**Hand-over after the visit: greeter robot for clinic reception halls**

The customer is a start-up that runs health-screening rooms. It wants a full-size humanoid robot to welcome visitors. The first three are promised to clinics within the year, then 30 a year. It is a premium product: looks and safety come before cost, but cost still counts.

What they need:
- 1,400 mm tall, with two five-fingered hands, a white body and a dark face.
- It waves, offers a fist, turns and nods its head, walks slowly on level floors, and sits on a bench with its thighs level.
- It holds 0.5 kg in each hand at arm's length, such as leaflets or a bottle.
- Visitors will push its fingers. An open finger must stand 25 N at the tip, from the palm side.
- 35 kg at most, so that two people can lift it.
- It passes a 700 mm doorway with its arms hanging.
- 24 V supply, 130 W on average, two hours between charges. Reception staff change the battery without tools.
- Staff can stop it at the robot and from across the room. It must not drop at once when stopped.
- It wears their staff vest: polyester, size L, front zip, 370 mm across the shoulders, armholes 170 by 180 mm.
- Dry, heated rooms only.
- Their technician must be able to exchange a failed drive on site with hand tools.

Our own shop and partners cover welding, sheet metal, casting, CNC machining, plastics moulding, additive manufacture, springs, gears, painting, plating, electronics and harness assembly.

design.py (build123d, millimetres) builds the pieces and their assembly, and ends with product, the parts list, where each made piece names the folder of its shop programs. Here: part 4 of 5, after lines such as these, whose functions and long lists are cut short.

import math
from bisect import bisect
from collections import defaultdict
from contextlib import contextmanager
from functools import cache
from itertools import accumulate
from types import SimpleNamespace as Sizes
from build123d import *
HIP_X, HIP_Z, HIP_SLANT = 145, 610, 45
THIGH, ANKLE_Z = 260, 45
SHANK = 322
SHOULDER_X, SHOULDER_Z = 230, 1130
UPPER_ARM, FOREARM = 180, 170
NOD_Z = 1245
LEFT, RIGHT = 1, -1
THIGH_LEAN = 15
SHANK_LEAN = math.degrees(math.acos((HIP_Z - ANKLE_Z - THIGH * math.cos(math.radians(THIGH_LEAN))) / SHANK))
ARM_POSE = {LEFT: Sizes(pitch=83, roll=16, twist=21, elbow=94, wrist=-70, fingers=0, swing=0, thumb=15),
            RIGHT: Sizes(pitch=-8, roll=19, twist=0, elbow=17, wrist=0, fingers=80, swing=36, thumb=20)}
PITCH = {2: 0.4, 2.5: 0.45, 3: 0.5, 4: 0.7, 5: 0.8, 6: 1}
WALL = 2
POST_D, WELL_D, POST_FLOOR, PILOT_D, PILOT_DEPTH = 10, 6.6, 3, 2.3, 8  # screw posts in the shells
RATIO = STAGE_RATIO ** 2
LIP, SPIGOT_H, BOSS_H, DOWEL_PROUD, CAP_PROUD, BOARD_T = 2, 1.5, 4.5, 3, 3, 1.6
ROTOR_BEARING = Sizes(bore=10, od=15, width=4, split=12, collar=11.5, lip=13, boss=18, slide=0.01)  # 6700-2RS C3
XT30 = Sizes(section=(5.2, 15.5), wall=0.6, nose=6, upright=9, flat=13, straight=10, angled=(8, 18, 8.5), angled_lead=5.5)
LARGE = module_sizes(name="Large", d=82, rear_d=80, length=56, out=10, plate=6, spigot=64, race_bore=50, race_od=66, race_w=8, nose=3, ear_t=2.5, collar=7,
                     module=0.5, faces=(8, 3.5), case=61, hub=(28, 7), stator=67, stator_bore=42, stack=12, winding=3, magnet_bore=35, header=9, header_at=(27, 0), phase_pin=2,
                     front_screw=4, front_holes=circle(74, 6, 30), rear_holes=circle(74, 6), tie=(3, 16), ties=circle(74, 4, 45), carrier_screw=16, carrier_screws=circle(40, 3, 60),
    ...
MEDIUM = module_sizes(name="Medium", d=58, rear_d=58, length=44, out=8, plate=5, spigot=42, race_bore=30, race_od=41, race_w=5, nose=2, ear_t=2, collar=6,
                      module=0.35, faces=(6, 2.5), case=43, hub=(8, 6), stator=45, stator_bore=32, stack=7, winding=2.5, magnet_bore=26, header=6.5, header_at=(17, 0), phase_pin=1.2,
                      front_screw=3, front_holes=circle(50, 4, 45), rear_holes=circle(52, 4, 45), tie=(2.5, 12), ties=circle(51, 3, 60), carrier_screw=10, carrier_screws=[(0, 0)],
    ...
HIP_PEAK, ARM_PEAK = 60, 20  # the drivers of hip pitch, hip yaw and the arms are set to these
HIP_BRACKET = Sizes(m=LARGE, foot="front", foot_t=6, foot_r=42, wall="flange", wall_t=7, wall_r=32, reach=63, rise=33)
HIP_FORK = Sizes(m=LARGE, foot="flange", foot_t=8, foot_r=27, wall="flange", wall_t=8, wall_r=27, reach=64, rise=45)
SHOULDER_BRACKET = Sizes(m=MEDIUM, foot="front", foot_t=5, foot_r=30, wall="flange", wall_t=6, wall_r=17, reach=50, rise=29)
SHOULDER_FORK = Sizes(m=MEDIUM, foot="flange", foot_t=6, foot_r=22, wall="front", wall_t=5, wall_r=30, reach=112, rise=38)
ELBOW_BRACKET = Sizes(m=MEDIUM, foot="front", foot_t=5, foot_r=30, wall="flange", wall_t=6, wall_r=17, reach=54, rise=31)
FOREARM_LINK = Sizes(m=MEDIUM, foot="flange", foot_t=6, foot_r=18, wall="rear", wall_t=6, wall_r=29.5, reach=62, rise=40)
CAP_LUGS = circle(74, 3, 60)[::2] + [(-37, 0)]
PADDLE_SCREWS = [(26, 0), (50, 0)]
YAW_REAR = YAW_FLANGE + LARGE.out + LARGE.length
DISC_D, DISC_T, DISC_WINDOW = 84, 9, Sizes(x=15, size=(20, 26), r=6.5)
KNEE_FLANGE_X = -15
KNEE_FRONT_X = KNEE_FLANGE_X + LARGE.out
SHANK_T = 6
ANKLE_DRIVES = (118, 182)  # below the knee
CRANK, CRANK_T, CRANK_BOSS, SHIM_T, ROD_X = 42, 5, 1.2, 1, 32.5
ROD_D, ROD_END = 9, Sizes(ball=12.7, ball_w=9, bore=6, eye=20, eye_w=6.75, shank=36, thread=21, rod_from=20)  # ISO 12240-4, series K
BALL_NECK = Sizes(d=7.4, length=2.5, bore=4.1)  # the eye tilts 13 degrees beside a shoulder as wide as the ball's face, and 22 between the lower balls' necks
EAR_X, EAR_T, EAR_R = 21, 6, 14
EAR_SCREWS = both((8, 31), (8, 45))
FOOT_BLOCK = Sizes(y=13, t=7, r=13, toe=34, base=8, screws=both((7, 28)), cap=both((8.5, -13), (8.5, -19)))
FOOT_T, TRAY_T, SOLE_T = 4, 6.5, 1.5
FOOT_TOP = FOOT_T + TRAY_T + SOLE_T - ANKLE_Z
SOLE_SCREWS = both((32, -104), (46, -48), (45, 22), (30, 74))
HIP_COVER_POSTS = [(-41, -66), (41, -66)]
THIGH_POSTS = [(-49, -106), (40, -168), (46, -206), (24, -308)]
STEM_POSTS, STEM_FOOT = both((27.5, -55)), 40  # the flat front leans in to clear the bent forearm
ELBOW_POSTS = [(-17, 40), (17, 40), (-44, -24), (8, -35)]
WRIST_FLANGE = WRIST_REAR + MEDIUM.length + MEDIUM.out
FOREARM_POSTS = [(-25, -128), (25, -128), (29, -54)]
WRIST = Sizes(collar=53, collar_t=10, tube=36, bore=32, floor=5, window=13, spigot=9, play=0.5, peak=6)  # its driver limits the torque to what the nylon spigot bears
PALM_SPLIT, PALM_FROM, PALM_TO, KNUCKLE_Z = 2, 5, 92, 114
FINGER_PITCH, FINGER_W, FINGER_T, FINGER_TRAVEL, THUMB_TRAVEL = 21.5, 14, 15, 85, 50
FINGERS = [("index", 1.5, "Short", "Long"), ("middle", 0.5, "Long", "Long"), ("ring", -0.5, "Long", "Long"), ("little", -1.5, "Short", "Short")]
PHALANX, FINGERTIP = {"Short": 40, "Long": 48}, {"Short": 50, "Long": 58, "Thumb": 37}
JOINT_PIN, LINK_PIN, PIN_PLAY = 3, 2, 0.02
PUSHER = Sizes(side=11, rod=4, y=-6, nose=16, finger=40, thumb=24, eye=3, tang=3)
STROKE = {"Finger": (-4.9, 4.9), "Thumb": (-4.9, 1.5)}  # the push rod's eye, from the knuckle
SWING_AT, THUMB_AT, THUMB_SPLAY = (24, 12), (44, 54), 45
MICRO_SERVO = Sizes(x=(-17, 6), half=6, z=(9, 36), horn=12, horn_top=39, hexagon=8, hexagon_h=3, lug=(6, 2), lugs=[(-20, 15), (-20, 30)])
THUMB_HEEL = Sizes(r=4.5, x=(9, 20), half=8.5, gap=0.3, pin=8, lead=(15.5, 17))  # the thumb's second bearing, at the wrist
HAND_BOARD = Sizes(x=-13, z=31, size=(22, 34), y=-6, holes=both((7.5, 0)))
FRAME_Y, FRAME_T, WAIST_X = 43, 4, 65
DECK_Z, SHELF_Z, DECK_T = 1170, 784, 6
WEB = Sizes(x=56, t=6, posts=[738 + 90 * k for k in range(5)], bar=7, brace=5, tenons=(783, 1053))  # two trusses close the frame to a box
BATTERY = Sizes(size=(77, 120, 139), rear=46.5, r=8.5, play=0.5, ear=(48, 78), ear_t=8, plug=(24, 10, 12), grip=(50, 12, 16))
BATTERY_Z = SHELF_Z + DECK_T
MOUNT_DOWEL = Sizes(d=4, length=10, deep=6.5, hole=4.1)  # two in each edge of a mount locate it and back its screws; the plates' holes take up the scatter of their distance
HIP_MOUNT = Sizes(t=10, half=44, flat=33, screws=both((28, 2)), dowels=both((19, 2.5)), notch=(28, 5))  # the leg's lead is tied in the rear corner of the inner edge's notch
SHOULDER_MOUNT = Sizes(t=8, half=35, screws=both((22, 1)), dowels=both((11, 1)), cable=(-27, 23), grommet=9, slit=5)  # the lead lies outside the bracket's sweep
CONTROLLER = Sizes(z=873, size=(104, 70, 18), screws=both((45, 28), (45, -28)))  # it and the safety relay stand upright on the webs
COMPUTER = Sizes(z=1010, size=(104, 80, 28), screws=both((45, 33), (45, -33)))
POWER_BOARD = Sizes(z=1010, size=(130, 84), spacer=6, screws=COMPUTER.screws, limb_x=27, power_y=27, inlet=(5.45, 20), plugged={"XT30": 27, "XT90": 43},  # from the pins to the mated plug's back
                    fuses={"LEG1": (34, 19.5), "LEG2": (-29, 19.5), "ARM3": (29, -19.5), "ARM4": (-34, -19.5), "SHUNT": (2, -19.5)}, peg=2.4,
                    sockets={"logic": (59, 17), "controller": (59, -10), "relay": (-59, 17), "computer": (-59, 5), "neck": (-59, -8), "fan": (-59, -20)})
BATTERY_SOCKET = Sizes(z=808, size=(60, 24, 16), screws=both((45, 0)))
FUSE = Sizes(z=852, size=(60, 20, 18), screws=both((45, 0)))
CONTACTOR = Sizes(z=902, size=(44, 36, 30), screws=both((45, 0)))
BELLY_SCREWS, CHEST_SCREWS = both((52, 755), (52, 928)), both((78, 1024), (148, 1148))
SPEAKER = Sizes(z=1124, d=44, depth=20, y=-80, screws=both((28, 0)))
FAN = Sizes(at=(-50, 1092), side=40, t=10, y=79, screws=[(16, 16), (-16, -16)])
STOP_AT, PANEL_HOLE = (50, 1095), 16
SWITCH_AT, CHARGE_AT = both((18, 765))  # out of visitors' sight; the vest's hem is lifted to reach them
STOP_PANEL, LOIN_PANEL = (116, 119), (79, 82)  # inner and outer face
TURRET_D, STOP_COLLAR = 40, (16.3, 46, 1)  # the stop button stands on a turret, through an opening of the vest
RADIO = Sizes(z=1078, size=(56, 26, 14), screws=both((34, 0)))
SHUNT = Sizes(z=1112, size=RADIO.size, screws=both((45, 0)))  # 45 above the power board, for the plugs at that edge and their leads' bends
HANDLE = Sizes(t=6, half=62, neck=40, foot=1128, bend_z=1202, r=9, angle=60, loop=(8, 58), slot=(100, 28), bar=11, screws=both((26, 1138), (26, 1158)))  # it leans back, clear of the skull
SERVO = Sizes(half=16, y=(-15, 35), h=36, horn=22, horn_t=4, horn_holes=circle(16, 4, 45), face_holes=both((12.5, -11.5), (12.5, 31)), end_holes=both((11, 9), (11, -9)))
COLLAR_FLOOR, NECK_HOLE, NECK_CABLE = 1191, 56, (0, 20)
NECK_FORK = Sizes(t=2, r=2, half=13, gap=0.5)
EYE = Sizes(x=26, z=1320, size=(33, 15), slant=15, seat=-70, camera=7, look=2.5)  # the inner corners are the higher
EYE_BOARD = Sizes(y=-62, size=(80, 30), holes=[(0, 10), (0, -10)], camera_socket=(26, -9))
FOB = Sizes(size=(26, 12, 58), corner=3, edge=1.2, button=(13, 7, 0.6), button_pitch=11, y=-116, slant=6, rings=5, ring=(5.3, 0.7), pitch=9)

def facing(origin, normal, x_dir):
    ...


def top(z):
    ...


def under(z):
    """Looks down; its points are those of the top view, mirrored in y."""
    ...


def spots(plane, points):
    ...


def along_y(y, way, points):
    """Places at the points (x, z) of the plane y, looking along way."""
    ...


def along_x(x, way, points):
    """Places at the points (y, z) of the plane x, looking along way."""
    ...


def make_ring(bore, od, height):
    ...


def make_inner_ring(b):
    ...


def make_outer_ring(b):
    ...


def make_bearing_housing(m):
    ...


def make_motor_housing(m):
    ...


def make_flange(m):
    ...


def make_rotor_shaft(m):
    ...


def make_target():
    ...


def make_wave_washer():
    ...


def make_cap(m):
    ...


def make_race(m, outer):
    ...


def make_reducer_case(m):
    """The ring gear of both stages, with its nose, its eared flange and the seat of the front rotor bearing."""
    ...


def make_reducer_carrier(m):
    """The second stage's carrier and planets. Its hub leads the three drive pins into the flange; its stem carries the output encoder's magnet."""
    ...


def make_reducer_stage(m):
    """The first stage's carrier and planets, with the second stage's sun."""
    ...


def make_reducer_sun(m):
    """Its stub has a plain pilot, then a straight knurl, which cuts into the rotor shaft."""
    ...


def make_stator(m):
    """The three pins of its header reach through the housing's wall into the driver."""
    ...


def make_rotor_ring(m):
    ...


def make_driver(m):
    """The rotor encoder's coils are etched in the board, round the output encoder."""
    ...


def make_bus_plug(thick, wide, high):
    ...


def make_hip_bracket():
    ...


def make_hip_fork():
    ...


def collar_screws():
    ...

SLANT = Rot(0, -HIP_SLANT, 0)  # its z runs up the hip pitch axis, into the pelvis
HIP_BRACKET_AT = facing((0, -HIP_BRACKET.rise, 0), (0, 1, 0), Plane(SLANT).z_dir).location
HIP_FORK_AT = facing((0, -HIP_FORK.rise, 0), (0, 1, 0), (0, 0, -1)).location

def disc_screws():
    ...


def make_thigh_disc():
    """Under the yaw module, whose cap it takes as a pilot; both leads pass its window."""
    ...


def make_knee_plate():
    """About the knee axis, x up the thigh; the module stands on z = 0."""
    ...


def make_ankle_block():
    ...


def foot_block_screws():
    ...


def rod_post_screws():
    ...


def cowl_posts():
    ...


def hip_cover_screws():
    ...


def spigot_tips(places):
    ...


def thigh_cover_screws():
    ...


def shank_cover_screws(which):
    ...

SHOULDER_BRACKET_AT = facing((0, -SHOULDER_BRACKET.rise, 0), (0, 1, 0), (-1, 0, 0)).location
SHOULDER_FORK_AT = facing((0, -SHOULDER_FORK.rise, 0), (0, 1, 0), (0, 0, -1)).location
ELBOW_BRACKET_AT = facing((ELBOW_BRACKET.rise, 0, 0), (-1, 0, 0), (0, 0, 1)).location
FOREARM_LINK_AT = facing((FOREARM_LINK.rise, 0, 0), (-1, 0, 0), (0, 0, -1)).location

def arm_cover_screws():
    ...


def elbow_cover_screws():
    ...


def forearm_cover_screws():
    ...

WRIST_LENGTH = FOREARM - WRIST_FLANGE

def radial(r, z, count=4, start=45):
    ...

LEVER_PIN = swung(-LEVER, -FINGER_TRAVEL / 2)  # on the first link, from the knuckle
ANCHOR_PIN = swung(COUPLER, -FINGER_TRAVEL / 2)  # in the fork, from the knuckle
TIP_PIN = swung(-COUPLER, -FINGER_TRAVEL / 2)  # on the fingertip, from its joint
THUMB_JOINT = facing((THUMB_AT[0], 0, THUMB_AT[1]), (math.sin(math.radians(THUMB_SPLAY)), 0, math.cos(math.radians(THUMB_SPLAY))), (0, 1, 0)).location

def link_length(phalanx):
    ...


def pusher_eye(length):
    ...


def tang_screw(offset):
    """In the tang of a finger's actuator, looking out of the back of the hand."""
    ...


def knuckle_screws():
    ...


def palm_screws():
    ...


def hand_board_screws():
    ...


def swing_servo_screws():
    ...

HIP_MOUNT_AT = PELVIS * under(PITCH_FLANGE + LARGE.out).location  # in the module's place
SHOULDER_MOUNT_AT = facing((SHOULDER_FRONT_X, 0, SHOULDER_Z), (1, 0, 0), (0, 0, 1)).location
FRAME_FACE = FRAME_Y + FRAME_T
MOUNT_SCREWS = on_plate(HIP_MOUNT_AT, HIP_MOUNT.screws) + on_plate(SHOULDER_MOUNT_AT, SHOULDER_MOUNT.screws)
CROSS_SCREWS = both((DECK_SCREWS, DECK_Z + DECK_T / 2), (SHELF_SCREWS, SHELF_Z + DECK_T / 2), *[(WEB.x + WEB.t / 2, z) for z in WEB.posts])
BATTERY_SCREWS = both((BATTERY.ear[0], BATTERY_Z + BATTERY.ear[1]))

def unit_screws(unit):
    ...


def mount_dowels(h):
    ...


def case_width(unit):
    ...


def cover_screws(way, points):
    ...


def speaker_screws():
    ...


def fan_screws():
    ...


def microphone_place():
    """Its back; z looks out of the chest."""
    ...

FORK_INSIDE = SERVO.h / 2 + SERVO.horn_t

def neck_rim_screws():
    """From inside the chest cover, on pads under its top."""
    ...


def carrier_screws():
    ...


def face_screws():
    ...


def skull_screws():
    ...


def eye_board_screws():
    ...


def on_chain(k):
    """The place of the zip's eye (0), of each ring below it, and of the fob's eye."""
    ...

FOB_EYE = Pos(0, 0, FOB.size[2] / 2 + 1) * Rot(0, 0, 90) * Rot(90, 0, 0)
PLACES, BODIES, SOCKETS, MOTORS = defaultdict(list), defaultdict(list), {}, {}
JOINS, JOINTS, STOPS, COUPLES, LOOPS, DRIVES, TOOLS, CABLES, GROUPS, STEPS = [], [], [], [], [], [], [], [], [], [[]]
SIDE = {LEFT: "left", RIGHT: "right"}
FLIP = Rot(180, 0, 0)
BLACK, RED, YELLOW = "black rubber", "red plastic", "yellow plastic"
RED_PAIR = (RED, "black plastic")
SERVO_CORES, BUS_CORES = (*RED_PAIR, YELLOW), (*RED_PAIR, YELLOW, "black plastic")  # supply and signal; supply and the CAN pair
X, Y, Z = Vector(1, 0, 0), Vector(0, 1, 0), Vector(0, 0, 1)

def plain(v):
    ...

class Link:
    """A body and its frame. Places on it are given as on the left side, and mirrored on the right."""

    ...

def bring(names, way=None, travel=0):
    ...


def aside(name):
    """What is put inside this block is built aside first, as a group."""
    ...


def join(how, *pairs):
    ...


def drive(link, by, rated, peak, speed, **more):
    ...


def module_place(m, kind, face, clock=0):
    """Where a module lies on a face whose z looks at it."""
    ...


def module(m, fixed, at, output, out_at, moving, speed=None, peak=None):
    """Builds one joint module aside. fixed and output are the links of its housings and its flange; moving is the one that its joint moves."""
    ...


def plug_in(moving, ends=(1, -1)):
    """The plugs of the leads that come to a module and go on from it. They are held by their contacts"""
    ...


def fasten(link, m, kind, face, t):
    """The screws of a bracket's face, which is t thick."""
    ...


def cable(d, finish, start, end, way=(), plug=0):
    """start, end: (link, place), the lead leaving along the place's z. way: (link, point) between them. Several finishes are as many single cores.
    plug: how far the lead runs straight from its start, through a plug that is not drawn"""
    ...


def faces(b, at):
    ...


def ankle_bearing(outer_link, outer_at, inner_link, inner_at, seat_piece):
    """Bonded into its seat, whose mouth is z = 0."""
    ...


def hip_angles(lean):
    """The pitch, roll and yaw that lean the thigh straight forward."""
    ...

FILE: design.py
def leg(trunk, side):
    """Returns the links, the pitch module, and the steps that fit the leg to it."""
    trunk, name, L, M = trunk.on(side), SIDE[side], LARGE, MEDIUM
    pitch, roll, yaw = hip_angles(THIGH_LEAN)
    # On the slanted axis, swinging the thigh straight from 20 back to 90 forward takes pitch from -27 to 90, roll to -45 and yaw from 19 to -45.
    hip = trunk.joint("hip pitch", "hip bracket", Pos(HIP_X, 0, HIP_Z), Plane(SLANT).z_dir, pitch, (-30, 100))
    fork = hip.joint("hip roll", "hip fork", Location(), -Y, roll, (-46, 30))
    thigh = fork.joint("hip yaw", "thigh", Location(), Z, yaw, (-60, 40))
    shank = thigh.joint("knee", "shank", Pos(0, 0, -THIGH), X, THIGH_LEAN + SHANK_LEAN, (0, 110))
    cross = shank.joint("ankle pitch", "ankle cross", Pos(0, 0, -SHANK), -X, SHANK_LEAN, (-25, 35))
    foot = cross.joint("ankle roll", "foot", Location(), Y, 0, (-20, 20))
    cranks = [shank.joint(f"{level} crank", f"{level} crank", Pos(0, 0, -z), -X, SHANK_LEAN) for level, z in zip(("upper", "lower"), ANKLE_DRIVES)]
    bracket_foot, bracket_wall = faces(HIP_BRACKET, HIP_BRACKET_AT)
    fork_foot, fork_wall = faces(HIP_FORK, HIP_FORK_AT)
    disc_at = Pos(0, 0, -YAW_REAR)
    knee_at = facing((KNEE_FRONT_X, 0, -THIGH), X, Z).location
    plate_at = facing((KNEE_FLANGE_X, 0, 0), X, -Z).location
    pitch_module = module(L, trunk, HIP_MOUNT_AT * Rot(0, 0, 180), hip, module_place(L, "flange", bracket_wall), hip, 240, HIP_PEAK)

    def fit():
        with aside(f"{name} hip bracket") as group:
            hip.put("Hip bracket", HIP_BRACKET_AT)
            hip.handed("hip cowl", SLANT, Z, 110)
            hip.screws("ISO7380", 3, 8, [SLANT * p for p in cowl_posts()], WALL)
        bring(group, hip.way(Z, bracket_wall * FLIP), 15)
        fasten(hip, L, "flange", bracket_wall, HIP_BRACKET.wall_t)
        bring(module(L, hip, module_place(L, "front", bracket_foot, 60), fork, module_place(L, "flange", fork_foot), fork, 180), hip.way(Y), 110)
        fasten(hip, L, "front", bracket_foot, HIP_BRACKET.foot_t)
        plug_in(fork)
        yaw_module = module(L, thigh, module_place(L, "rear", disc_at), fork, module_place(L, "flange", fork_wall), thigh, 180, HIP_PEAK)
        with aside(f"{name} hip fork") as group:
            fork.put("Hip fork", HIP_FORK_AT)
            bring(yaw_module, fork.way(-Z), 18)
            fasten(fork, L, "flange", fork_wall, HIP_FORK.wall_t)
        bring(group, fork.way(-Y), 15)
        fasten(fork, L, "flange", fork_foot, HIP_FORK.foot_t)
        plug_in(thigh)
        with aside(f"{name} thigh frame") as group:
            thigh.put("Knee plate", knee_at)
            thigh.put("Thigh disc", disc_at, Z, 10)
            thigh.screws("ISO10642", 5, 16, [disc_at * p for p in disc_screws()])
        bring(group, thigh.way(-Z), 15)
        fasten(thigh, L, "rear", disc_at, DISC_T)
        bring(module(L, thigh, module_place(L, "front", knee_at), shank, module_place(L, "flange", plate_at), shank, 300), thigh.way(X), 30)
        fasten(thigh, L, "front", knee_at, L.plate)
        plug_in(shank)
        thigh.handed("thigh back", way=Y, travel=70)
        thigh.shell_screws(sunk=thigh_cover_screws())
        thigh.handed("thigh front", way=-Y, travel=70)
        thigh.shell_screws(spigot_tips(along_y(0, 1, THIGH_POSTS)))

        # the cross in the foot
        sideways = facing((0, 0, 0), X, Y).location
        with aside(f"{name} foot") as foot_group:
            barrel = cross.put("Ankle cross", sideways)
            pin = cross.put("Roll pin", facing((0, 0, 0), Y, X).location, Z, 35)
            join("glue", (pin, barrel))
            for way in (-1, 1):
                at = facing((0, way * FOOT_BLOCK.y, 0), -way * Y, -Z).location
                with aside(f"{name} foot block {way + 2}") as group:
                    join("press", (ankle_bearing(foot, at, cross, at, foot.put("Foot block", at)), pin))
                    if way < 0:
                        foot.put("Bearing cover", at * Pos(0, 0, -FOOT_BLOCK.t), -Z, 5)
                        foot.screws("ISO7380", 3, 8, along_y(-FOOT_BLOCK.y - FOOT_BLOCK.t - 2, -1, FOOT_BLOCK.cap))
                bring(group, foot.way(way * Y), 10)
            post_at = facing((0, CRANK, 0), X, -Z).location
            with aside(f"{name} foot plate") as group:
                foot.put("Foot plate", Pos(0, 0, FOOT_TOP), even="x")
                post = foot.put("Rod post", post_at, -X, 10)
                foot.screws("ISO4762", 5, 12, spots(under(FOOT_TOP - FOOT_T), [(x, -y) for x, y in rod_post_screws()]))
                tray = foot.put("Sole tray", Pos(0, 0, FOOT_TOP - FOOT_T), -Z, 10, "x")
                foot.put("Foot cover", Pos(0, 0, FOOT_TOP - FOOT_T), Z, 50, "x")
                foot.screws("TAPPING", 2.9, 13, spots(top(FOOT_TOP), SOLE_SCREWS), POST_FLOOR)
                join("glue", (foot.put("Rod shaft", post_at, Z, 55), post), (foot.put("Sole", Pos(0, 0, FOOT_TOP - FOOT_T - TRAY_T), -Z, 5, "x"), tray))
            bring(group, -Z, 60)
            foot.screws("ISO4762", 4, 12, spots(top(FOOT_TOP + FOOT_BLOCK.base), foot_block_screws()))

        # the shank, its two modules and the rods
        ankle = Pos(0, 0, -SHANK)
        with aside(f"{name} shank") as shank_group:
            shank.put("Shank plate", plate_at)
            crank_faces = []
            for crank, z, kind, way in zip(cranks, ANKLE_DRIVES, ("front", "rear"), (-1, 1)):
                face, x = plate_at * Pos(z, 0), KNEE_FLANGE_X + way * M.out + M.length * (way > 0)
                crank_faces.append(facing((x, 0, 0), -way * X, Y).location)
                bring(module(M, shank, module_place(M, kind, face, 90), crank, module_place(M, "flange", crank_faces[-1]), crank), shank.way(X), 30)
                fasten(shank, M, kind, face, SHANK_T)
                plug_in(crank, (1, -1) if kind == "rear" else (-1,))
            shank.put("Ankle block", ankle * facing((0, 0, 0), X, Z).location, Z, 10)
            for way in (-1, 1):
                at = facing((way * EAR_X, 0, 0), -way * X, Z).location
                with aside(f"{name} ear {way + 2}") as group:
                    join("press", (ankle_bearing(shank, ankle * at, cross, at, shank.put("Ankle ear", ankle * at)), barrel))
                if way < 0:
                    bring(group, shank.way(-X), 10)
                    shank.screws("ISO7380", 4, 20, [ankle * p for p in along_x(-EAR_X - EAR_T, -1, EAR_SCREWS)])
                    bring(foot_group, shank.way(X), 8)
                else:
                    bring(group, shank.way(X), 10)
                    shank.screws("ISO7380", 4, 14, [ankle * p for p in along_x(EAR_X + EAR_T, 1, EAR_SCREWS)])
            for crank, face, z, way, level in zip(cranks, crank_faces, ANKLE_DRIVES, (-1, 1), ("Long", "Short")):
                head = Pos(way * ROD_X, CRANK, 0)
                rod = crank.joint(f"{level.lower()} rod", f"{level.lower()} rod", head * Rot(SHANK_LEAN, 0, 0), Z, kind="ball")
                span = SHANK - z
                with aside(f"{name} {level.lower()} rod") as group:
                    rod.put(f"{level} rod", Pos(0, 0, ROD_END.rod_from - span))
                    for link, ball_at, eye_z, down in ((crank, head, 0, -1), (foot, head, -span, 1)):
                        eye_at = facing((0, 0, eye_z), X, down * Z).location
                        with aside(f"{name} {level.lower()} rod end {down + 2}") as end:
                            bring([rod.put("Rod end", eye_at, travel=None), link.put("Rod end ball", ball_at * sideways, travel=None)])
                            rod.put("Lock nut", eye_at * facing((ROD_END.rod_from - 3, 0, 0), X, Z).location, Z, 16)
                        bring(end, rod.way(-down * Z), 12)
                    crank.put("Crank", face if way < 0 else face * Pos(0, 0, -CRANK_T) * FLIP, Z, 8)
                    ball_face = along_x(way * ROD_X - ROD_END.ball_w / 2, -1, [(CRANK, 0)])
                    crank.put("Shim", ball_face[0], Z, 5)
                    crank.screws("ISO7380", 6, 16, ball_face, SHIM_T)
                LOOPS.append({"between": [rod.name, foot.name], "type": "ball", "at": plain(foot.point((0, 0, 0), head)), "axis": plain(X)})
                bring(group, shank.way(way * X), 30)
                fasten(crank, M, "flange", face, CRANK_T)
                shaft_end = along_x(way * (ROD_X + ROD_END.ball_w / 2), way, [(CRANK, 0)])
                foot.put("Ball collar", shaft_end[0], Z, 5)
                foot.screws("ISO4762", 4, 12, shaft_end, BALL_NECK.length)
        # Both modules share each ankle axis: together they pitch the foot, against each other they roll it. Each axis names one of them
        drive(cross, MOTORS[cranks[0].joint_name], 2 * M.rated, 2 * M.peak, 240, **{"with": foot.joint_name})
        drive(foot, MOTORS[cranks[1].joint_name], *(int(2 * t * ROD_X / CRANK) for t in (M.rated, M.peak)), 240, **{"with": cross.joint_name})
        bring(shank_group, shank.way(-X), 30)
        fasten(shank, L, "flange", plate_at, SHANK_T)

        # the shells of hip and shank
        fork.handed("hip front", way=-Y, travel=70)
        fork.shell_screws(sunk=hip_cover_screws())
        fork.handed("hip back", way=Y, travel=70)
        fork.shell_screws(spigot_tips(along_y(0, 1, HIP_COVER_POSTS)))
        for which, way in (("inner", -X), ("outer", X)):
            shank.handed(f"shank {which}", way=way, travel=55)
            shank.shell_screws(sunk=shank_cover_screws(which))

    return Sizes(hip=hip, fork=fork, thigh=thigh, shank=shank), pitch_module, fit


def flexed(point, angle):
    a = math.radians(angle)
    return point[0] * math.cos(a) + point[1] * math.sin(a), point[1] * math.cos(a) - point[0] * math.sin(a)


def finger(palm, name, at, first, tip, angle, travel, pusher):
    """Builds a finger aside: two links, the coupling link, the actuator on its lever, and the fork that it turns in."""
    length, span = PHALANX[first], link_length(PHALANX[first])

    def tip_pin(bend):
        return flexed(tuple(Vector(flexed(TIP_PIN, bend)) + Vector(0, length)), angle)

    low, high = -10, 110
    for _ in range(40):
        bend = (low + high) / 2
        low, high = (bend, high) if math.dist(tip_pin(bend), ANCHOR_PIN) < span else (low, bend)
    reach = Vector(tip_pin(bend)) - Vector(ANCHOR_PIN)
    near = palm.joint(name, f"{name} first link", at, -X, angle, (0, travel))
    far = near.joint(f"{name} tip", f"{name} tip", Pos(0, 0, length), -X, bend)
    tie = palm.joint(f"{name} coupling", f"{name} coupling link", at * Pos(0, *ANCHOR_PIN), -X, math.degrees(math.atan2(reach.X, reach.Y)))
    rod = palm.joint(f"{name} push rod", f"{name} push rod", at * Pos(0, PUSHER.y, 0), Z, flexed(LEVER_PIN, angle)[1], STROKE[pusher], "slide")
    pin = lambda link, d, n, point, to: join("press", (link.put(f"Pin {d}x{n}", (at if link is palm else Location()) * facing((-n / 2, *point), X, Y).location, Z, n + 8), to))
    with aside(f"{near.name}") as group:
        pad = far.put(f"{tip} fingertip", even="x")
        tie.put(f"{first} coupling link", facing((0, 0, 0), X, Z).location, -X, 10)
        pin(far, LINK_PIN, 8, TIP_PIN, pad)
        phalanx = near.put(f"{first} phalanx", travel=None, even="x")
        bring([phalanx], tie.way(-Z), length + 20)
        pin(near, JOINT_PIN, 14, (0, length), phalanx)
        case, plunger = palm.put(f"{pusher} actuator case", at, travel=None, even="x"), rod.put(f"{pusher} actuator rod", travel=None, even="x")
        bring([case, plunger], rod.way(-Z), 12)
        pin(near, LINK_PIN, 12, LEVER_PIN, phalanx)
        fork = palm.put("Knuckle", at, -Z, 70, "x") if pusher == "Finger" else palm.put("Thumb base", way=-Plane(at).z_dir, travel=55)
        for d, point in [(JOINT_PIN, (0, 0)), (LINK_PIN, ANCHOR_PIN)] + [(LINK_PIN, pusher_eye(PUSHER.thumb))] * (pusher == "Thumb"):
            pin(palm, d, 20, point, fork)
    STOPS.append({"joint": near.joint_name, "at": -angle, "between": [phalanx, fork]})
    LOOPS.append({"between": [tie.name, far.name], "at": plain(far.point((0, *TIP_PIN))), "axis": plain(near.axis)})
    LOOPS.append({"between": [rod.name, near.name], "type": "slot", "at": plain(near.point((0, *LEVER_PIN))), "axis": plain(near.axis), "along": plain(rod.way(Y))})
    # 100 N on the lever at its worst angle; stalled, the pad of a half-closed finger presses with 10 N
    drive(near, [case, plunger], 0.5, 1, 100 if pusher == "Finger" else 70)
    return group


def hand(wrist, pose):
    at = facing((0, 0, -FOREARM), -Z, -Y).location
    palm, name, s = Link(wrist.name, wrist.at(at, "x"), wrist.side), SIDE[wrist.side], MICRO_SERVO
    swing = palm.joint("thumb swing", "thumb base", Pos(*SWING_AT), Z, pose.swing, (0, 65))
    thumb = finger(swing, "thumb", THUMB_JOINT, "Short", "Thumb", pose.thumb, THUMB_TRAVEL, "Thumb")
    with aside(f"{name} thumb") as thumb_group:
        bring(thumb)
        case, horn = palm.put("Thumb servo case", Pos(*SWING_AT), travel=None), swing.put("Thumb servo horn", travel=None)
        bring([case, horn], swing.way(-X), 20)
        swing.screws("ISO4762", 2, 8, [Pos(0, 0, s.horn_top + 7)])
    drive(swing, [case, horn], 0.3, 0.6, 107)
    knuckles = [Pos(k * FINGER_PITCH, 0, KNUCKLE_Z) for _, k, _, _ in FINGERS]
    digits = [finger(palm, digit, at, first, tip, pose.fingers, FINGER_TRAVEL, "Finger") for at, (digit, _, first, tip) in zip(knuckles, FINGERS)]
    with aside(f"{name} hand") as group:
        frame = palm.handed("palm frame")
        for digit in digits:
            bring(digit, palm.way(Y), 30)
        palm.screws("TAPPING", 2.5, 20, [k * p for k in knuckles for p in knuckle_screws()], POST_FLOOR)
        palm.screws("ISO4762", 2, 6, [k * p for k in knuckles for p in tang_screw(PUSHER.tang / 2)], POST_FLOOR)
        palm.put("Hand board", facing((HAND_BOARD.x, HAND_BOARD.y, HAND_BOARD.z), Y, X).location, Z, 20, "x")
        palm.screws("TAPPING", 2.2, 6.5, hand_board_screws(), BOARD_T)
        bring(thumb_group, palm.way(Y), 30)
        palm.screws("TAPPING", 2.2, 6.5, swing_servo_screws(), s.lug[1])
        join("press", (palm.put(f"Pin {JOINT_PIN}x{THUMB_HEEL.pin}", Pos(*SWING_AT, 0.5), -Z, 10), frame))
        STEPS[-1].append({"put": [palm.handed("palm cover", travel=None)], "path": [plain(palm.way(Y) * 6), plain(palm.way(-X) * 100)]})
        palm.screws("TAPPING", 2.2, 9.5, palm_screws(), POST_FLOOR)
    TOOLS.append({"on": frame, "at": plain(palm.point((0, 35, 90))), "payload_kg": 0.5})
    return palm, swing, group


def arm(trunk, side):
    trunk, name, pose, M = trunk.on(side), SIDE[side], ARM_POSE[side], MEDIUM
    shoulder = trunk.joint("shoulder pitch", "shoulder", Pos(SHOULDER_X, 0, SHOULDER_Z), -X, pose.pitch, (-45, 160))
    upper = shoulder.joint("shoulder roll", "upper arm", Location(), -Y, pose.roll, (0, 110))
    elbow = upper.joint("arm twist", "elbow bracket", Pos(0, 0, -UPPER_ARM), Z, pose.twist, (-90, 90))
    fore = elbow.joint("elbow", "forearm", Location(), -X, pose.elbow, (0, 120))
    wrist = fore.joint("forearm twist", "hand", Location(), Z, pose.wrist, (-90, 90))
    bracket_foot, bracket_wall = faces(SHOULDER_BRACKET, SHOULDER_BRACKET_AT)
    fork_foot, fork_wall = faces(SHOULDER_FORK, SHOULDER_FORK_AT)
    elbow_foot, elbow_wall = faces(ELBOW_BRACKET, ELBOW_BRACKET_AT)
    link_foot, link_wall = faces(FOREARM_LINK, FOREARM_LINK_AT)
    adapter_at = facing((0, 0, -WRIST_FLANGE), -Z, Y).location
    pitch_module = module(M, trunk, SHOULDER_MOUNT_AT, shoulder, module_place(M, "flange", bracket_wall), shoulder, 180, ARM_PEAK)
    links = Sizes(shoulder=shoulder, upper=upper, elbow=elbow, fore=fore, wrist=wrist)

    def fit():
        with aside(f"{name} shoulder bracket") as group:
            shoulder.put("Shoulder bracket", SHOULDER_BRACKET_AT)
            shoulder.handed("shoulder collar", way=-X, travel=40)
            shoulder.screws("ISO4762", 2.5, 8, [SHOULDER_BRACKET_AT * p for p in collar_screws()], POST_FLOOR)
        bring(group, shoulder.way(X), 12)
        fasten(shoulder, M, "flange", bracket_wall, SHOULDER_BRACKET.wall_t)
        bring(module(M, shoulder, module_place(M, "front", bracket_foot), upper, module_place(M, "flange", fork_foot), upper, 180, ARM_PEAK), shoulder.way(Y), 70)
        fasten(shoulder, M, "front", bracket_foot, SHOULDER_BRACKET.foot_t)
        plug_in(shoulder)
        plug_in(upper)
        shoulder.put("Shoulder cap", SHOULDER_BRACKET_AT, Z, 65)
        shoulder.screws("TAPPING", 2.9, 13, [SHOULDER_BRACKET_AT * p for p in spots(under(0), CAP_LUGS)])
        twist_module = module(M, upper, module_place(M, "front", fork_wall), elbow, module_place(M, "flange", elbow_wall), elbow, 180, ARM_PEAK)
        with aside(f"{name} shoulder fork") as group:
            upper.put("Shoulder fork", SHOULDER_FORK_AT)
            bring(twist_module, upper.way(Z), 16)
            fasten(upper, M, "front", fork_wall, SHOULDER_FORK.wall_t)
            plug_in(elbow)
        bring(group, upper.way(-Y), 12)
        fasten(upper, M, "flange", fork_foot, SHOULDER_FORK.foot_t)
        elbow.put("Elbow bracket", ELBOW_BRACKET_AT, -X, 12)
        fasten(elbow, M, "flange", elbow_wall, ELBOW_BRACKET.wall_t)
        bring(module(M, elbow, module_place(M, "front", elbow_foot, 180), fore, module_place(M, "flange", link_foot), fore, 180, ARM_PEAK), elbow.way(-X), 20)
        fasten(elbow, M, "front", elbow_foot, ELBOW_BRACKET.foot_t)
        plug_in(fore)
        elbow.handed("elbow back", way=Y, travel=45)
        elbow.shell_screws(sunk=elbow_cover_screws())
        elbow.handed("elbow front", way=-Y, travel=45)
        elbow.shell_screws(spigot_tips(along_y(0, -1, ELBOW_POSTS)))
        wrist_module = module(M, fore, module_place(M, "rear", link_wall, 90), wrist, module_place(M, "flange", adapter_at * FLIP), wrist, 180, WRIST.peak)
        with aside(f"{name} forearm") as group:
            fore.put("Forearm link", FOREARM_LINK_AT)
            bring(wrist_module, fore.way(-Z), 12)
            fasten(fore, M, "rear", link_wall, FOREARM_LINK.wall_t)
            plug_in(wrist)
            wrist.put("Wrist adapter", adapter_at, Z, 8)
            fasten(wrist, M, "flange", adapter_at * FLIP, WRIST.floor)
        bring(group, fore.way(X), 12)
        fasten(fore, M, "flange", link_foot, FOREARM_LINK.foot_t)
        links.palm, links.swing, group = hand(wrist, pose)
        bring(group, wrist.way(-Z), 12)
        wrist.screws("ISO4026", 4, 12, [adapter_at * p for p in radial(WRIST.bore / 2 + 10, WRIST_LENGTH - WRIST.collar_t / 2)])

        upper.put("Arm front", way=-Y, travel=50, even="x")
        upper.shell_screws(sunk=arm_cover_screws())
        upper.put("Arm back", way=Y, travel=50, even="x")
        upper.shell_screws(spigot_tips(along_y(0, 1, STEM_POSTS)))
        fore.handed("forearm inner", way=-X, travel=42)
        fore.shell_screws(sunk=forearm_cover_screws())
        fore.handed("forearm outer", way=X, travel=45)
        fore.shell_screws(spigot_tips(along_x(0, -1, FOREARM_POSTS)))
        fore.put("Paddle", FOREARM_LINK_AT, -Z, 25)
        fore.shell_screws(sunk=[FOREARM_LINK_AT * p for p in spots(under(0), PADDLE_SCREWS)])

    return links, pitch_module, fit


def servo(fixed, at, output, out_at, moving):
    parts = [fixed.put("Neck servo case", at, travel=None), output.put("Neck servo horn", out_at, travel=None)]
    drive(moving, parts, 1, 3, 120)
    return parts


def on_frame(way, z, y=FRAME_FACE):
    """A place on the front (way -1) or the rear trunk plate."""
    return facing((0, way * y, z), way * Y, X).location


def on_web(side):
    return facing((side * (WEB.x + WEB.t), 0, CONTROLLER.z), side * X, Z).location


UNITS = {"Motion controller": (CONTROLLER, on_web(LEFT)), "Safety relay": (CONTROLLER, on_web(RIGHT)),
         **{piece: (unit, on_frame(way, unit.z)) for piece, unit, way in (("Speech computer", COMPUTER, -1), ("Radio stop", RADIO, -1), ("Shunt regulator", SHUNT, 1), ("Contactor", CONTACTOR, 1),
                                                                         ("Fuse", FUSE, 1), ("Battery socket", BATTERY_SOCKET, 1))}}
POWER_BOARD_AT = on_frame(1, POWER_BOARD.z, FRAME_FACE + POWER_BOARD.spacer)
EYE_BOARD_AT = facing((0, EYE_BOARD.y + BOARD_T, EYE.z), -Y, X).location


def in_panel(link, piece, panel, point, collar=0):
    at = along_y(panel[1], 1, [point])[0]
    link.put(piece, at * Pos(0, 0, collar), Z, 35)
    link.put("Panel nut", at * Pos(0, 0, panel[0] - panel[1] - 3), -Z, 45)

def robot():
    trunk = Link("trunk", Location())
    BODIES["trunk"]
    neck = trunk.joint("neck yaw", "neck", Location(), Z, 0, (-60, 60))
    head = neck.joint("neck pitch", "head", Pos(0, 0, NOD_Z), X, 0, (-25, 25))
    head.frame = Location()
    legs, arms = ({side: limb(trunk, side) for side in SIDE} for limb in (leg, arm))

    # the frame: mounts, webs and cross plates between two plates
    trunk.put("Trunk plate", facing((0, FRAME_FACE, 0), -Y, X).location)
    for side in SIDE:
        half = trunk.on(side)
        for piece, h, at, m, group in (("Hip mount", HIP_MOUNT, HIP_MOUNT_AT, LARGE, legs[side][1]), ("Shoulder mount", SHOULDER_MOUNT, SHOULDER_MOUNT_AT, MEDIUM, arms[side][1])):
            with aside(f"{SIDE[side]} {piece.lower()}") as mounted:
                plate, d = half.put(piece, at), MOUNT_DOWEL
                join("press", *[(half.put(f"Dowel {d.d}x{d.length}", at * p * Pos(0, 0, -d.deep), Z, d.length), plate) for p in mount_dowels(h)])
                bring(group, half.way(-Z, at), 20)
                if m is LARGE:
                    half.screws("ISO10642", m.front_screw, 12, [at * p for p in spots(top(m.plate), m.front_holes)])
                    plug_in(legs[side][0].hip)
                else:
                    fasten(half, m, "front", at * FLIP, m.plate)
                    join("press", (half.put("Grommet", at * Pos(h.cable[0], -h.cable[1], m.plate), Z, 12), plate))
            bring(mounted, -Y, 10)
        trunk.put("Trunk web", facing((side * WEB.x, 0, 0), side * X, Z).location, Y * side, 10)
    trunk.put("Shelf", Pos(0, 0, SHELF_Z), -Y, 10)
    with aside("deck") as group:
        trunk.put("Deck", Pos(0, 0, DECK_Z))
        bring(servo(trunk, Pos(0, 0, DECK_Z), neck, Pos(0, 0, DECK_Z), neck), -Z, 8)
        trunk.screws("ISO4762", 2.5, 10, spots(top(DECK_Z + DECK_T), SERVO.face_holes))
    bring(group, -Y, 10)
    for way in (1, -1):
        if way < 0:
            trunk.put("Trunk plate", facing((0, -FRAME_Y, 0), -Y, X).location, Z, 10)
        trunk.screws("ISO7380", 4, 10, cover_screws(way, MOUNT_SCREWS))
        trunk.screws("ISO7380", 3, 10, cover_screws(way, CROSS_SCREWS))
    trunk.put("Handle", facing((0, FRAME_FACE + HANDLE.t, 0), -Y, X).location, -Z, 10)
    trunk.screws("ISO4762", 4, 10, cover_screws(1, HANDLE.screws), HANDLE.t)

    # supply and boards
    for piece, (unit, at) in UNITS.items():
        trunk.put(piece, at, Z, 10)
        trunk.screws("ISO7380", 3, 8 if unit is CONTROLLER else 6, [at * Pos(p) for p in unit.screws], 3)
    bring([trunk.put("Spacer", p, travel=None) for p in cover_screws(1, unit_screws(POWER_BOARD))], Y, 5)
    trunk.put("Power board", POWER_BOARD_AT, Z, 10)
    trunk.screws("ISO7380", 3, 12, cover_screws(1, unit_screws(POWER_BOARD)), POWER_BOARD.spacer + BOARD_T)

    # what the covers carry
    with aside("chest") as chest:
        front_cover = trunk.put("Chest cover")
        trunk.put("Neck rim", way=Z, travel=10)
        trunk.screws("TAPPING", 2.9, 9.5, neck_rim_screws())
        trunk.put("Speaker", facing((0, SPEAKER.y, SPEAKER.z), Y, X).location, Z, 20)
        trunk.screws("TAPPING", 2.2, 6.5, [p * FLIP for p in speaker_screws()], 2)
        join("glue", (trunk.put("Microphone", microphone_place(), -Z, 12), front_cover))
    with aside("back") as back:
        back_cover = trunk.put("Back cover")
        fan_at = facing((FAN.at[0], FAN.y, FAN.at[1]), -Y, X).location * Rot(0, 0, 90)
        impeller = trunk.joint("fan", "fan rotor", fan_at, Z)
        parts = [trunk.put("Fan frame", fan_at, travel=None), impeller.put("Fan rotor", travel=None)]
        bring(parts, -Y, 20)
        drive(impeller, parts, 0.002, 0.004, 30000)
        trunk.screws("TAPPING", 2.9, 16, [p * FLIP for p in fan_screws()], FAN.t)
        trunk.put("Stop collar", along_y(STOP_PANEL[1], 1, [STOP_AT])[0], Z, 5)
        in_panel(trunk, "Stop button", STOP_PANEL, STOP_AT, STOP_COLLAR[2])
    with aside("loin") as loin:
        trunk.put("Loin cover")
        in_panel(trunk, "Main switch", LOIN_PANEL, SWITCH_AT)
        in_panel(trunk, "Charging socket", LOIN_PANEL, CHARGE_AT)

    for side in SIDE:
        legs[side][2]()
        arms[side][2]()

    # neck and head
    join("glue", (neck.put("Neck collar", way=Z, travel=40), neck.put("Throat", way=Z, travel=45)))
    for side in SIDE:
        neck.on(side).put("Neck cheek", Pos(0, 0, COLLAR_FLOOR), Z, 45)
    neck.screws("ISO4762", 3, 22, spots(top(COLLAR_FLOOR + NECK_FORK.t), SERVO.horn_holes))
    nod = facing((SERVO.h / 2, 0, NOD_Z), X, Y).location
    bring(servo(head, nod, neck, nod, head), Z, 35)
    neck.screws("ISO7380", 3, 5, [p for way in (1, -1) for p in along_x(way * (FORK_INSIDE + NECK_FORK.t), way, [(y, NOD_Z + z) for y, z in SERVO.horn_holes])])
    head.put("Head carrier", way=Z, travel=10)
    head.screws("ISO4762", 2.5, 8, carrier_screws())
    with aside("face") as face:
        mask = head.put("Face mask")
        for side in SIDE:
            lens = head.on(side).handed("eye lens", way=-Y, travel=25)
            join("glue", (lens, mask), (head.put("Eye camera", along_y(EYE.seat, -1, [(side * EYE.x, EYE.z + EYE.look)])[0], -Z, 25), lens))
        head.put("Eye board", EYE_BOARD_AT, -Z, 60)
        head.screws("TAPPING", 2.9, 9.5, eye_board_screws(), BOARD_T)
    STEPS[-1].append({"put": [head.put("Skull", travel=None)], "path": [plain(Y * 75), plain(Z * 120)]})
    head.shell_screws(skull_screws())
    bring(face, -Y, 90)
    head.shell_screws(face_screws())

    # the trunk's covers close over the plugged leads, and come off again with limbs and head in place
    for way, lower, upper in ((-1, [trunk.put("Belly cover", travel=None)], chest), (1, loin, back)):
        for group, screws in ((lower, BELLY_SCREWS), (upper, CHEST_SCREWS)):
            bring(group, way * Y, 100)
            trunk.shell_screws(sunk=cover_screws(way, screws))
    trunk.put("Battery", Pos(0, 0, BATTERY_Z), -Y, 150)
    bring([trunk.put("Thumb screw", p * Pos(0, 0, BATTERY.ear_t), travel=None) for p in cover_screws(-1, BATTERY_SCREWS)], -Y, 40)

    # The vest goes on last, with its zip open. The slider comes on the vest's zip; it is fitted in a step of its own
    vest = trunk.put("Vest", travel=None)
    STEPS[-1].append({"put": [vest], "in_place": "opened"})
    join("rests", (vest, front_cover), (vest, back_cover))  # it hangs from the shoulders
    slider = trunk.put("Zip slider", way=-Y, travel=15)
    fob = trunk.put("Key fob", on_chain(FOB.rings + 1) * FOB_EYE.inverse(), -Y, 20)
    rings = [trunk.put("Chain ring", on_chain(k + 1), travel=None) for k in range(FOB.rings)]
    STEPS[-1] += [{"put": [ring], "in_place": "opened"} for ring in rings]
    join("linked", *zip([*rings, fob], [slider, *rings]))
    wire({side: {"trunk": trunk.on(side), "neck": neck, "head": head, **vars(legs[side][0]), **vars(arms[side][0])} for side in SIDE})


# ================================================================ cables
# Each lead: diameter, colour, its two ends, and its way as points on the links that hold it.
LIMB_LEADS = [
    (5, BLACK, ("XT30", POWER_BOARD.limb_x, 1), ("plug", "hip pitch", -1),
     {"trunk": [(33, 62, 911), (36, 64, 887), (39, 64, 845), (38, 61, 814), (33, 55, 788), (21, 39, 752), (24, 1, 700)]}),
    (5, BLACK, ("plug", "hip pitch", 1), ("plug", "hip roll", -1),
     {"trunk": [(20, 6, 691), (15, 10, 677), (34, 18, 653), (60, 9, 632)], "hip": [(-69, 24, 25), (-50, 35, 30), (-41, 42, 24), (-33, 43, 8), (-23, 38, 2)]}),
    (5, BLACK, ("plug", "hip roll", 1), ("plug", "hip yaw", 1),
     {"hip": [(-22, 38, -20)],
      "fork": [(-23, 46, -44), (-9, 49, -65), (9, 47, -84)],
      "thigh": [(18, 45, -110), (23, 45, -120), (30, 48, -145), (30, 39, -177), (28, 15, -177), (21, 5, -147)]}),
    (5, BLACK, ("plug", "hip yaw", -1), ("plug", "knee", 1), {"thigh": [(14, -8, -142), (36, -11, -177), (50, -10, -196), (57, -7, -213), (58, -1, -233)]}),
    (5, BUS_CORES, ("plug", "knee", -1), ("plug", "lower crank", 1),
     {"thigh": [(58, -12, -233), (55, -16, -193), (49, -43, -175), (25, -57, -188), (20, -52, -239), (10, -52, -259)],
      "shank": [(-20, -44, 9), (-47, -32, -15), (-48, -26, -60), (-41, -27, -81), (-35, -25, -110), (-35, -4, -141)]}),
    (5, BLACK, ("plug", "lower crank", -1), ("plug", "upper crank", -1),
     {"shank": [(-28, -15, -211), (-24, -34, -205), (-8, -38.5, -187), (8, -39, -174), (22, -34, -163), (39, -8, -145)]}),
    (4, BLACK, ("XT30", POWER_BOARD.limb_x, -1), ("plug", "shoulder pitch", 1),
     {"trunk": [(42, 60, 1082), (67, 56, 1077), (90, 22, 1062), (96, -3, 1072), (99, -27, 1098), (107, -29, 1127)]}),
    (4, BLACK, ("plug", "shoulder pitch", -1), ("plug", "shoulder roll", 1),
     {"trunk": [(103, 31, 1126), (84, 37, 1100), (94, 25, 1082), (130, 17, 1096), (149, 20, 1103), (171, 23, 1103), (179, 19, 1106)], "shoulder": [(-35, 9, -24), (-16, 24, -30)]}),
    (4, BLACK, ("plug", "shoulder roll", -1), ("plug", "arm twist", 1),
     {"shoulder": [(11, 32, 31)], "upper": [(37, 31, 16), (29, 30, -20), (27, 29, -27), (25, 25, -38), (19, 13, -53)]}),
    (4, BLACK, ("plug", "arm twist", -1), ("plug", "elbow", 1),
     {"upper": [(-28, 17, -69), (-20, 31, -88), (-15, 32, -113)], "elbow": [(-22, 18, 49), (-25, 17, 41), (-31, 33, 3)]}),
    (4, BLACK, ("plug", "elbow", -1), ("plug", "forearm twist", 1),
     {"elbow": [(-37, -26, 16), (-45, -7, 33), (-44, 16, 5), (-38, 1, -16), (-34, -14, -16)], "fore": [(-27, -3, -46), (13, -20, -46), (23, -3, -53)]}),
    (4, BUS_CORES, ("plug", "forearm twist", -1), ("hand board", 3, -1),
     {"fore": [(-25, -2, -56), (-32, -1, -62), (-33, 3, -75), (-26, 18, -88), (-25, 21, -95), (-20, 17, -129)],
      "wrist": [(-21, 14, -138), (-9, 20, -141), (4, 12, -148)],
      "palm": [(-4, -4, -6)]}),
    (1.6, SERVO_CORES, ("hand board", -5, 1), ("finger", -1.5), {"palm": [(-24, -2, 53)]}),
    (1.6, SERVO_CORES, ("hand board", -3, 1), ("finger", -0.5), {"palm": [(-14, -2, 55)]}),
    (1.6, SERVO_CORES, ("hand board", -1, 1), ("finger", 0.5), {"palm": [(-9, -1, 53), (6, -1, 55)]}),
    (1.6, SERVO_CORES, ("hand board", 1, 1), ("finger", 1.5), {"palm": [(-8, -4.5, 51), (10, -5, 52), (28, -3, 54)]}),
    (1.6, SERVO_CORES, ("hand board", 5, 1), ("thumb servo",), {"palm": [(-8, 5, 53), (-9, 13, 42), (-4, 15, 26)]}),
    (1.6, SERVO_CORES, ("hand board", 3, 1), ("thumb",), {"palm": [(-14, 7, 53), (-17, 12, 40), (-5, 12, 10), (12, 18, 7)], "swing": [(4, 13.5, 8), (13, 10, 15)]}),
]
RIGHT_WAYS = {
    ("plug", "shoulder pitch", -1):
    {"trunk": [(103, 31, 1126), (84, 37, 1100), (94, 25, 1082), (130, 17, 1096), (149, 20, 1103), (171, 23, 1103), (186, 17, 1103)], "shoulder": [(-37, 13, -28), (-14, 25, -26)]},
    ("plug", "elbow", -1):
    {"elbow": [(-38, -28, 18), (-46, -9, 35), (-37, 19, 9), (-33, 10, -22), (-29, -9, -43)], "fore": [(-15, -16, -46), (14, -27, -43), (27, -4, -52)]},
    ("plug", "forearm twist", -1):
    {"fore": [(-25, -2, -56), (-32, -1, -62), (-33, 3, -75), (-29, 10, -84), (0, 33, -91), (24, 21, -108), (23, 16, -121)], "wrist": [(5, 19, -140), (-2, 9, -154)], "palm": [(-7, -1, 4)]},
}
BODY_LEADS = [
    (5.5, RED, ("Battery socket", 0, Z), ("Fuse", 0, -Z), {}),
    (5.5, RED, ("Fuse", 0, Z), ("Contactor", 0, -Z), {}),
    (5.5, RED, ("XT90", 1), ("Contactor", 0, Z), {}),
    (5.5, BLACK, ("XT90", -1), ("Battery socket", 0, -X), {"trunk": [(-37, 56, 909), (-46, 61, 881), (-49, 51, 831), (-32, 57, 809)]}),
    (3.5, RED_PAIR, ("XT30", 0, -1), ("Shunt regulator", 1, -Z), {"trunk": [(5, 62, 1076), (16, 60, 1085)]}),
    (2, RED, ("Fuse", 1, -Z), ("main switch", -1), {"trunk": [(28, 69.5, 826), (66, 70.5, 813), (74, 67, 781.5), (40.5, 75, 783.5)]}),
    (2, RED, ("main switch", 1), ("socket", "logic"), {"trunk": [(36, 72, 795), (78, 66, 826), (60, 72, 870), (76, 66, 925), (60, 74, 975)]}),
    (3, RED_PAIR, ("charging socket",), ("Battery socket", -1, -Z), {"trunk": [(-55, 66, 770), (-82, 64, 782), (-66, 64, 797), (-34, 60, 782)]}),
    (3, BLACK, ("socket", "relay"), ("Safety relay", 0, Y), {"trunk": [(-66, 72, 975), (-74, 62, 905)]}),
    (3, BLACK, ("Safety relay", -1, Y), ("Contactor", -1, -Z), {"trunk": [(-64, 60, 852), (-46, 73, 860), (-23, 61, 868)]}),
    (3, BLACK, ("stop button",), ("Safety relay", 1, Y), {"trunk": [(42, 74, 1105), (0, 72, 1122), (-60, 62, 1128), (-90, 62, 1070), (-88, 60, 950)]}),
    (3.5, BLACK, ("Radio stop", -1, Z), ("Safety relay", 1, -Y), {"trunk": [(-36, -57, 1109), (-63, -58, 1071), (-64, -60, 980), (-70, -56, 915)]}),
    (3, RED_PAIR, ("socket", "fan"), ("fan",), {"trunk": [(-70, 70, 1036), (-104, 70, 1048), (-106, 70, 1070), (-60, 74, 1058)]}),
    (4, BLACK, ("socket", "controller"), ("Motion controller", 1, Y), {"trunk": [(68, 74, 1004), (74, 62, 960), (72, 56, 915)]}),
    (3, BLACK, ("socket", "computer"), ("Speech computer", -1, -Z), {"trunk": [(-72, 70, 995), (-78, 45, 968), (-76, -36, 950), (-46, -59, 948)]}),
    (4, BLACK, ("Motion controller", 1, -Y), ("Speech computer", 1, -Z), {"trunk": [(70, -58, 916), (50, -57, 942)]}),
    (2, RED_PAIR, ("Speech computer", -1, Z), ("speaker",), {"trunk": [(-40, -66, 1064), (-85, -66, 1085), (-80, -68, 1120), (-45, -68, 1118)]}),
    (2, RED_PAIR, ("Speech computer", 0, Z), ("microphone",), {"trunk": [(8, -64.5, 1064.5), (50, -68, 1080), (72, -64, 1120), (40, -60, 1160)]}),
    (3, BLACK, ("socket", "neck"), ("yaw servo in",), {"trunk": [(-53, 79, 1034), (-28, 66, 1060), (-13, 36, 1067), (-7, 27, 1085)]}),
    (3, BLACK, ("yaw servo out",), ("pitch servo",),
     {"trunk": [(41, 20, 1138), (64, 16, 1140), (68, 14, 1160), (46, 16, 1175), (30, 18, 1179), (12, 19, 1179)], "neck": [(1, 19, 1189), (0, 23, 1217)], "head": [(6, 33, 1252)]}),
    (3, BLACK, ("Speech computer", 1, Z), ("eye board", 0, 0),
     {"trunk": [(26, -48, 1063), (22, -14, 1055), (-26, 2, 1080), (-60, 7, 1120), (-56, 11, 1156), (-32, 13, 1176), (-6, 20, 1182)], "neck": [(-2, 22, 1189), (-10, 24, 1221)], "head": [(-13, 25, 1271), (-5, 8, 1307), (0, -30, 1320)]}),
    (2, BLACK, ("camera", 1), ("eye board", *EYE_BOARD.camera_socket), {"head": [(25.5, -46, 1325), (25.5, -44.5, 1313.5)]}),
    (2, BLACK, ("camera", -1), ("eye board", -EYE_BOARD.camera_socket[0], EYE_BOARD.camera_socket[1]), {"head": [(-25, -43, 1325), (-26, -42.5, 1312)]}),
]


def outlet(point, way):
    return Plane(point, z_dir=way).location


def terminal(links, kind, *which):
    """Where a lead ends: (link, place), with z along the lead."""
    trunk, head, palm, top_face = links["trunk"], links["head"], links["palm"], BOARD_T + 3.5
    if kind == "plug":  # in one of a driver's two sockets; the lead leaves a straight plug at its back, an angled one at its end
        joint, end = which
        s = SOCKETS[f"{SIDE[trunk.side]} {joint}"]
        return s.link, s.at[end] * (outlet((0, 0, -XT30.straight), -Z) if s.flat else outlet((0, end * XT30.angled[1] / 2, -XT30.angled_lead), end * Y))
    if kind == "XT30":  # the outlets at the power board's lower (1) or upper edge
        x, edge = which
        return trunk, POWER_BOARD_AT * outlet((x, edge * POWER_BOARD.power_y, top_face), edge * Y)
    if kind == "XT90":  # the inlet's plus (1) or minus
        x, y = POWER_BOARD.inlet
        return trunk, POWER_BOARD_AT * outlet((which[0] * x, y, top_face), Y)
    if kind == "socket":  # x points to its first pin; those at the board's sides stand across
        x, y = POWER_BOARD.sockets[which[0]]
        return trunk, POWER_BOARD_AT * Pos(x, y, BOARD_T) * Rot(0, 0, -90 if abs(x) > POWER_BOARD.limb_x else 180)
    if kind in UNITS:  # its column of sockets on the side that looks that way, or the stud at its end
        (unit, at), (column, way) = UNITS[kind], which
        x, y = (round(way.dot(axis)) for axis in (Plane(at).x_dir, Plane(at).y_dir))
        return trunk, at * outlet((x * case_width(unit) / 2 + column * case_width(unit) / 3, y * (unit.size[1] / 2 + 2), 8 + 3 * abs(x)), (x, y, 0))
    if kind == "finger":
        return palm, outlet((which[0] * FINGER_PITCH, PUSHER.y + 4, KNUCKLE_Z - PUSHER.nose - PUSHER.finger + 2 * PUSHER.eye), -Z)
    if kind == "hand board":  # its socket toward the fingers (1) or the wrist
        x, way = which
        return palm, outlet((HAND_BOARD.x + x, HAND_BOARD.y + BOARD_T + 2, HAND_BOARD.z + 14.5 * way), way * Z)
    if kind == "eye board":
        return head, EYE_BOARD_AT * outlet((*which, 0), -Z)
    if kind == "camera":
        return head, outlet((which[0] * EYE.x, EYE.seat + 2, EYE.z + EYE.look), Y)
    if kind == "main switch":
        return trunk, outlet((SWITCH_AT[0], LOIN_PANEL[1] - 22 + 3 * which[0], SWITCH_AT[1] + PANEL_HOLE / 2), Z)
    return {
        "charging socket": (trunk, outlet((CHARGE_AT[0] - PANEL_HOLE / 2, LOIN_PANEL[1] - 22, CHARGE_AT[1]), -X)),
        "microphone": (trunk, microphone_place() * FLIP),
        "thumb": (links["swing"], THUMB_JOINT * outlet((0, PUSHER.y, -PUSHER.nose - PUSHER.thumb), -Z)),
        "thumb servo": (palm, outlet((SWING_AT[0] + MICRO_SERVO.x[0], SWING_AT[1] + 3.5, 23), -X)),
        "yaw servo in": (trunk, outlet((0, 25, DECK_Z - SERVO.h), -Z)),
        "yaw servo out": (trunk, outlet((SERVO.half, 20, DECK_Z - SERVO.h + 8), X)),
        "pitch servo": (head, outlet((8, SERVO.half, NOD_Z + 20), Y)),
        "speaker": (trunk, outlet((2 - SPEAKER.d / 2, SPEAKER.y + 12, SPEAKER.z), -X)),
        "fan": (trunk, outlet((FAN.at[0] + 10, FAN.y - FAN.t / 2, FAN.at[1] - FAN.side / 2), -Z)),
        "stop button": (trunk, outlet((STOP_AT[0], STOP_PANEL[1] + STOP_COLLAR[2] - 28, STOP_AT[1]), -Y)),
    }[kind]


def wire(sides):
    right_leads = [(d, finish, start, end, RIGHT_WAYS.get(start, way)) for d, finish, start, end, way in LIMB_LEADS]
    for leads, links in ((BODY_LEADS, sides[LEFT]), (LIMB_LEADS, sides[LEFT]), (right_leads, sides[RIGHT])):
        for d, finish, start, end, way in leads:
            cable(d, finish, terminal(links, *start), terminal(links, *end), [(links[name], p) for name, points in way.items() for p in points],
                  POWER_BOARD.plugged.get(start[0], 0))


# ================================================================ the product
AL6061, AL7075, NYLON = "aluminium 6061-T6", "aluminium 7075-T6", "PA12"
ANODISED, BLACK_ANODISED, WHITE, SILVER, GLOSS_BLACK = "aluminium", "black anodised aluminium", "#ece9e0 paint", "#a19c90 paint", "#111114 paint"
ROD_END_NAME = "rod end ISO 12240-4 series K, M6 male, 6 bore"
ROTOR_BEARING_NAME = "sealed ball bearing 6700-2RS C3, 10 x 15 x 4"
FINGER_ACTUATOR = "micro linear servo actuator with lead screw, position and force feedback, three wires, stroke 10, 8 V 0.5 A, 100 N, stall 200 N"
THUMB_ACTUATOR = "micro linear servo actuator with lead screw, position and force feedback, three wires, stroke 7, 8 V 0.5 A, 100 N, stall 200 N"
THUMB_SERVO = "micro servo 23 x 12 x 27 with a middle lug, steel gears, 8 V 0.6 N m"
NECK_SERVO = "bus servo 32 x 50 x 36 with idler, steel gears 250:1, 12 V 1.5 A, 3 N m"
VEST = "staff vest, polyester, size L, with zip and slider"
STOP_BUTTON = "latching emergency stop switch, 16 mm, two break contacts, 24 V 2 A"
PANEL_THREAD = [{"male": True, "d": PANEL_HOLE, "pitch": 1, "from": [0, 0, 0], "to": [0, 0, -12]}]


def race_name(m):
    return f"sealed crossed roller bearing {m.race_bore} x {m.race_od} x {m.race_w}"


def reducer_name(m):
    return f"two-stage planetary reducer {m.case} flanged, {RATIO}:1, module {m.module}, {m.peak} N m peak, hollow knurled input"


def made(folder, material, finish):
    return {"folder": folder, "material": material, "finish": finish}


def bought(name, finish, grams, **more):
    return {"bought": name, "finish": finish, "grams": grams, **more}


def hardened_pin(d, length):
    return bought(f"hardened and ground steel pin {d} x {length}, 60 HRC", "steel", round(math.pi * d * d / 4 * length * 0.00785, 2))


def tapped(places, size, depth):
    return [{"male": False, "d": size, "pitch": PITCH[size], "from": plain(p.position), "to": plain((p * Pos(0, 0, -depth)).position)} for p in places]


def copies(name, piece):
    return [place * piece for place in PLACES[name]]


def leg_move(side, lean=THIGH_LEAN, knee=0, spread=0):
    """A leg's joint values for a lifted foot, with the sole level."""
    pitch, roll, yaw = (round(a - b, 1) for a, b in zip(hip_angles(lean), hip_angles(THIGH_LEAN)))
    values = {"hip pitch": pitch, "hip roll": roll + spread, "hip yaw": yaw, "knee": knee, "ankle pitch": knee - lean + THIGH_LEAN, "ankle roll": spread}
    return {f"{side} {joint}": value for joint, value in values.items()}


def arm_move(side, pitch=0, roll=0, twist=0, elbow=0, wrist=0, swing=0):
    values = {"shoulder pitch": pitch, "shoulder roll": roll, "arm twist": twist, "elbow": elbow, "forearm twist": wrist, "thumb swing": swing}
    return {f"{side} {joint}": value for joint, value in values.items()}


def head_move(yaw=0, pitch=0):
    return {"neck yaw": yaw, "neck pitch": pitch}


SHOW = [
    ({**arm_move("left", 6, 10, 20, -10, 15), **head_move(35, -10)}, 0.8),
    ({**arm_move("left", 0, 0, -25, 5, -10), **head_move(10, 0)}, 0.7),
    ({**arm_move("left", -70, 3, -15, -65, 70, 30), **arm_move("right", 50, -5, -10, 50, 25, -25), **head_move(-30, 6)}, 1.3),
    ({**leg_move("left", 34, 40, 6), **arm_move("right", 35, 5, 10, 70, -20, -15)}, 0.9),
    ({**leg_move("left"), **arm_move("right", 0, 0, 0, 20), **head_move()}, 0.7),
    ({**leg_move("right", 34, 40, 6), **arm_move("left", -40, 3, -15, -25, 40)}, 0.8),
    ({**leg_move("right"), **arm_move("left"), **arm_move("right")}, 0.9),
]

if __name__ == "__main__":
    robot()
    assembly = Compound(children=[
        *copies("Large bearing housing", make_bearing_housing(LARGE)),  # Large bearing housing
        *copies("Large motor housing", make_motor_housing(LARGE)),  # Large motor housing
        *copies("Large flange", make_flange(LARGE)),  # Large flange
        *copies("Large rotor shaft", make_rotor_shaft(LARGE)),  # Large rotor shaft
        *copies("Large cap", make_cap(LARGE)),  # Large cap
        *copies("Large bearing inner ring", make_race(LARGE, False)),  # Large bearing inner ring
        *copies("Large bearing outer ring", make_race(LARGE, True)),  # Large bearing outer ring
        *copies("Large reducer case", make_reducer_case(LARGE)),  # Large reducer case
        *copies("Large reducer carrier", make_reducer_carrier(LARGE)),  # Large reducer carrier
        *copies("Large reducer stage", make_reducer_stage(LARGE)),  # Large reducer stage
        *copies("Large reducer sun", make_reducer_sun(LARGE)),  # Large reducer sun
        *copies("Large stator", make_stator(LARGE)),  # Large stator
        *copies("Large rotor", make_rotor_ring(LARGE)),  # Large rotor
        *copies("Large driver", make_driver(LARGE)),  # Large driver
        *copies("Medium bearing housing", make_bearing_housing(MEDIUM)),  # Medium bearing housing
        *copies("Medium motor housing", make_motor_housing(MEDIUM)),  # Medium motor housing
        *copies("Medium flange", make_flange(MEDIUM)),  # Medium flange
        *copies("Medium rotor shaft", make_rotor_shaft(MEDIUM)),  # Medium rotor shaft
        *copies("Medium cap", make_cap(MEDIUM)),  # Medium cap
        *copies("Medium bearing inner ring", make_race(MEDIUM, False)),  # Medium bearing inner ring
        *copies("Medium bearing outer ring", make_race(MEDIUM, True)),  # Medium bearing outer ring
        *copies("Medium reducer case", make_reducer_case(MEDIUM)),  # Medium reducer case
        *copies("Medium reducer carrier", make_reducer_carrier(MEDIUM)),  # Medium reducer carrier
        *copies("Medium reducer stage", make_reducer_stage(MEDIUM)),  # Medium reducer stage
        *copies("Medium reducer sun", make_reducer_sun(MEDIUM)),  # Medium reducer sun
        *copies("Medium stator", make_stator(MEDIUM)),  # Medium stator
        *copies("Medium rotor", make_rotor_ring(MEDIUM)),  # Medium rotor
        *copies("Medium driver", make_driver(MEDIUM)),  # Medium driver
        *copies("Rotor bearing inner ring", make_inner_ring(ROTOR_BEARING)),  # Rotor bearing inner ring
        *copies("Rotor bearing outer ring", make_outer_ring(ROTOR_BEARING)),  # Rotor bearing outer ring
        *copies("Encoder target", make_target()),  # Encoder target
        *copies("Output magnet", make_ring(0, 3, 1)),  # Output magnet
        *copies("Wave washer", make_wave_washer()),  # Wave washer
        *copies("Bus plug", make_bus_plug(*XT30.section, XT30.straight)),  # Bus plug
        *copies("Angled bus plug", make_bus_plug(*XT30.angled)),  # Angled bus plug
        *copies("Hip bracket", make_hip_bracket()),  # Hip bracket
        *copies("Hip fork", make_hip_fork()),  # Hip fork
        *copies("Thigh disc", make_thigh_disc()),  # Thigh disc
        *copies("Knee plate", make_knee_plate()),  # Knee plate
        *copies("Ankle block", make_ankle_block()),  # Ankle block
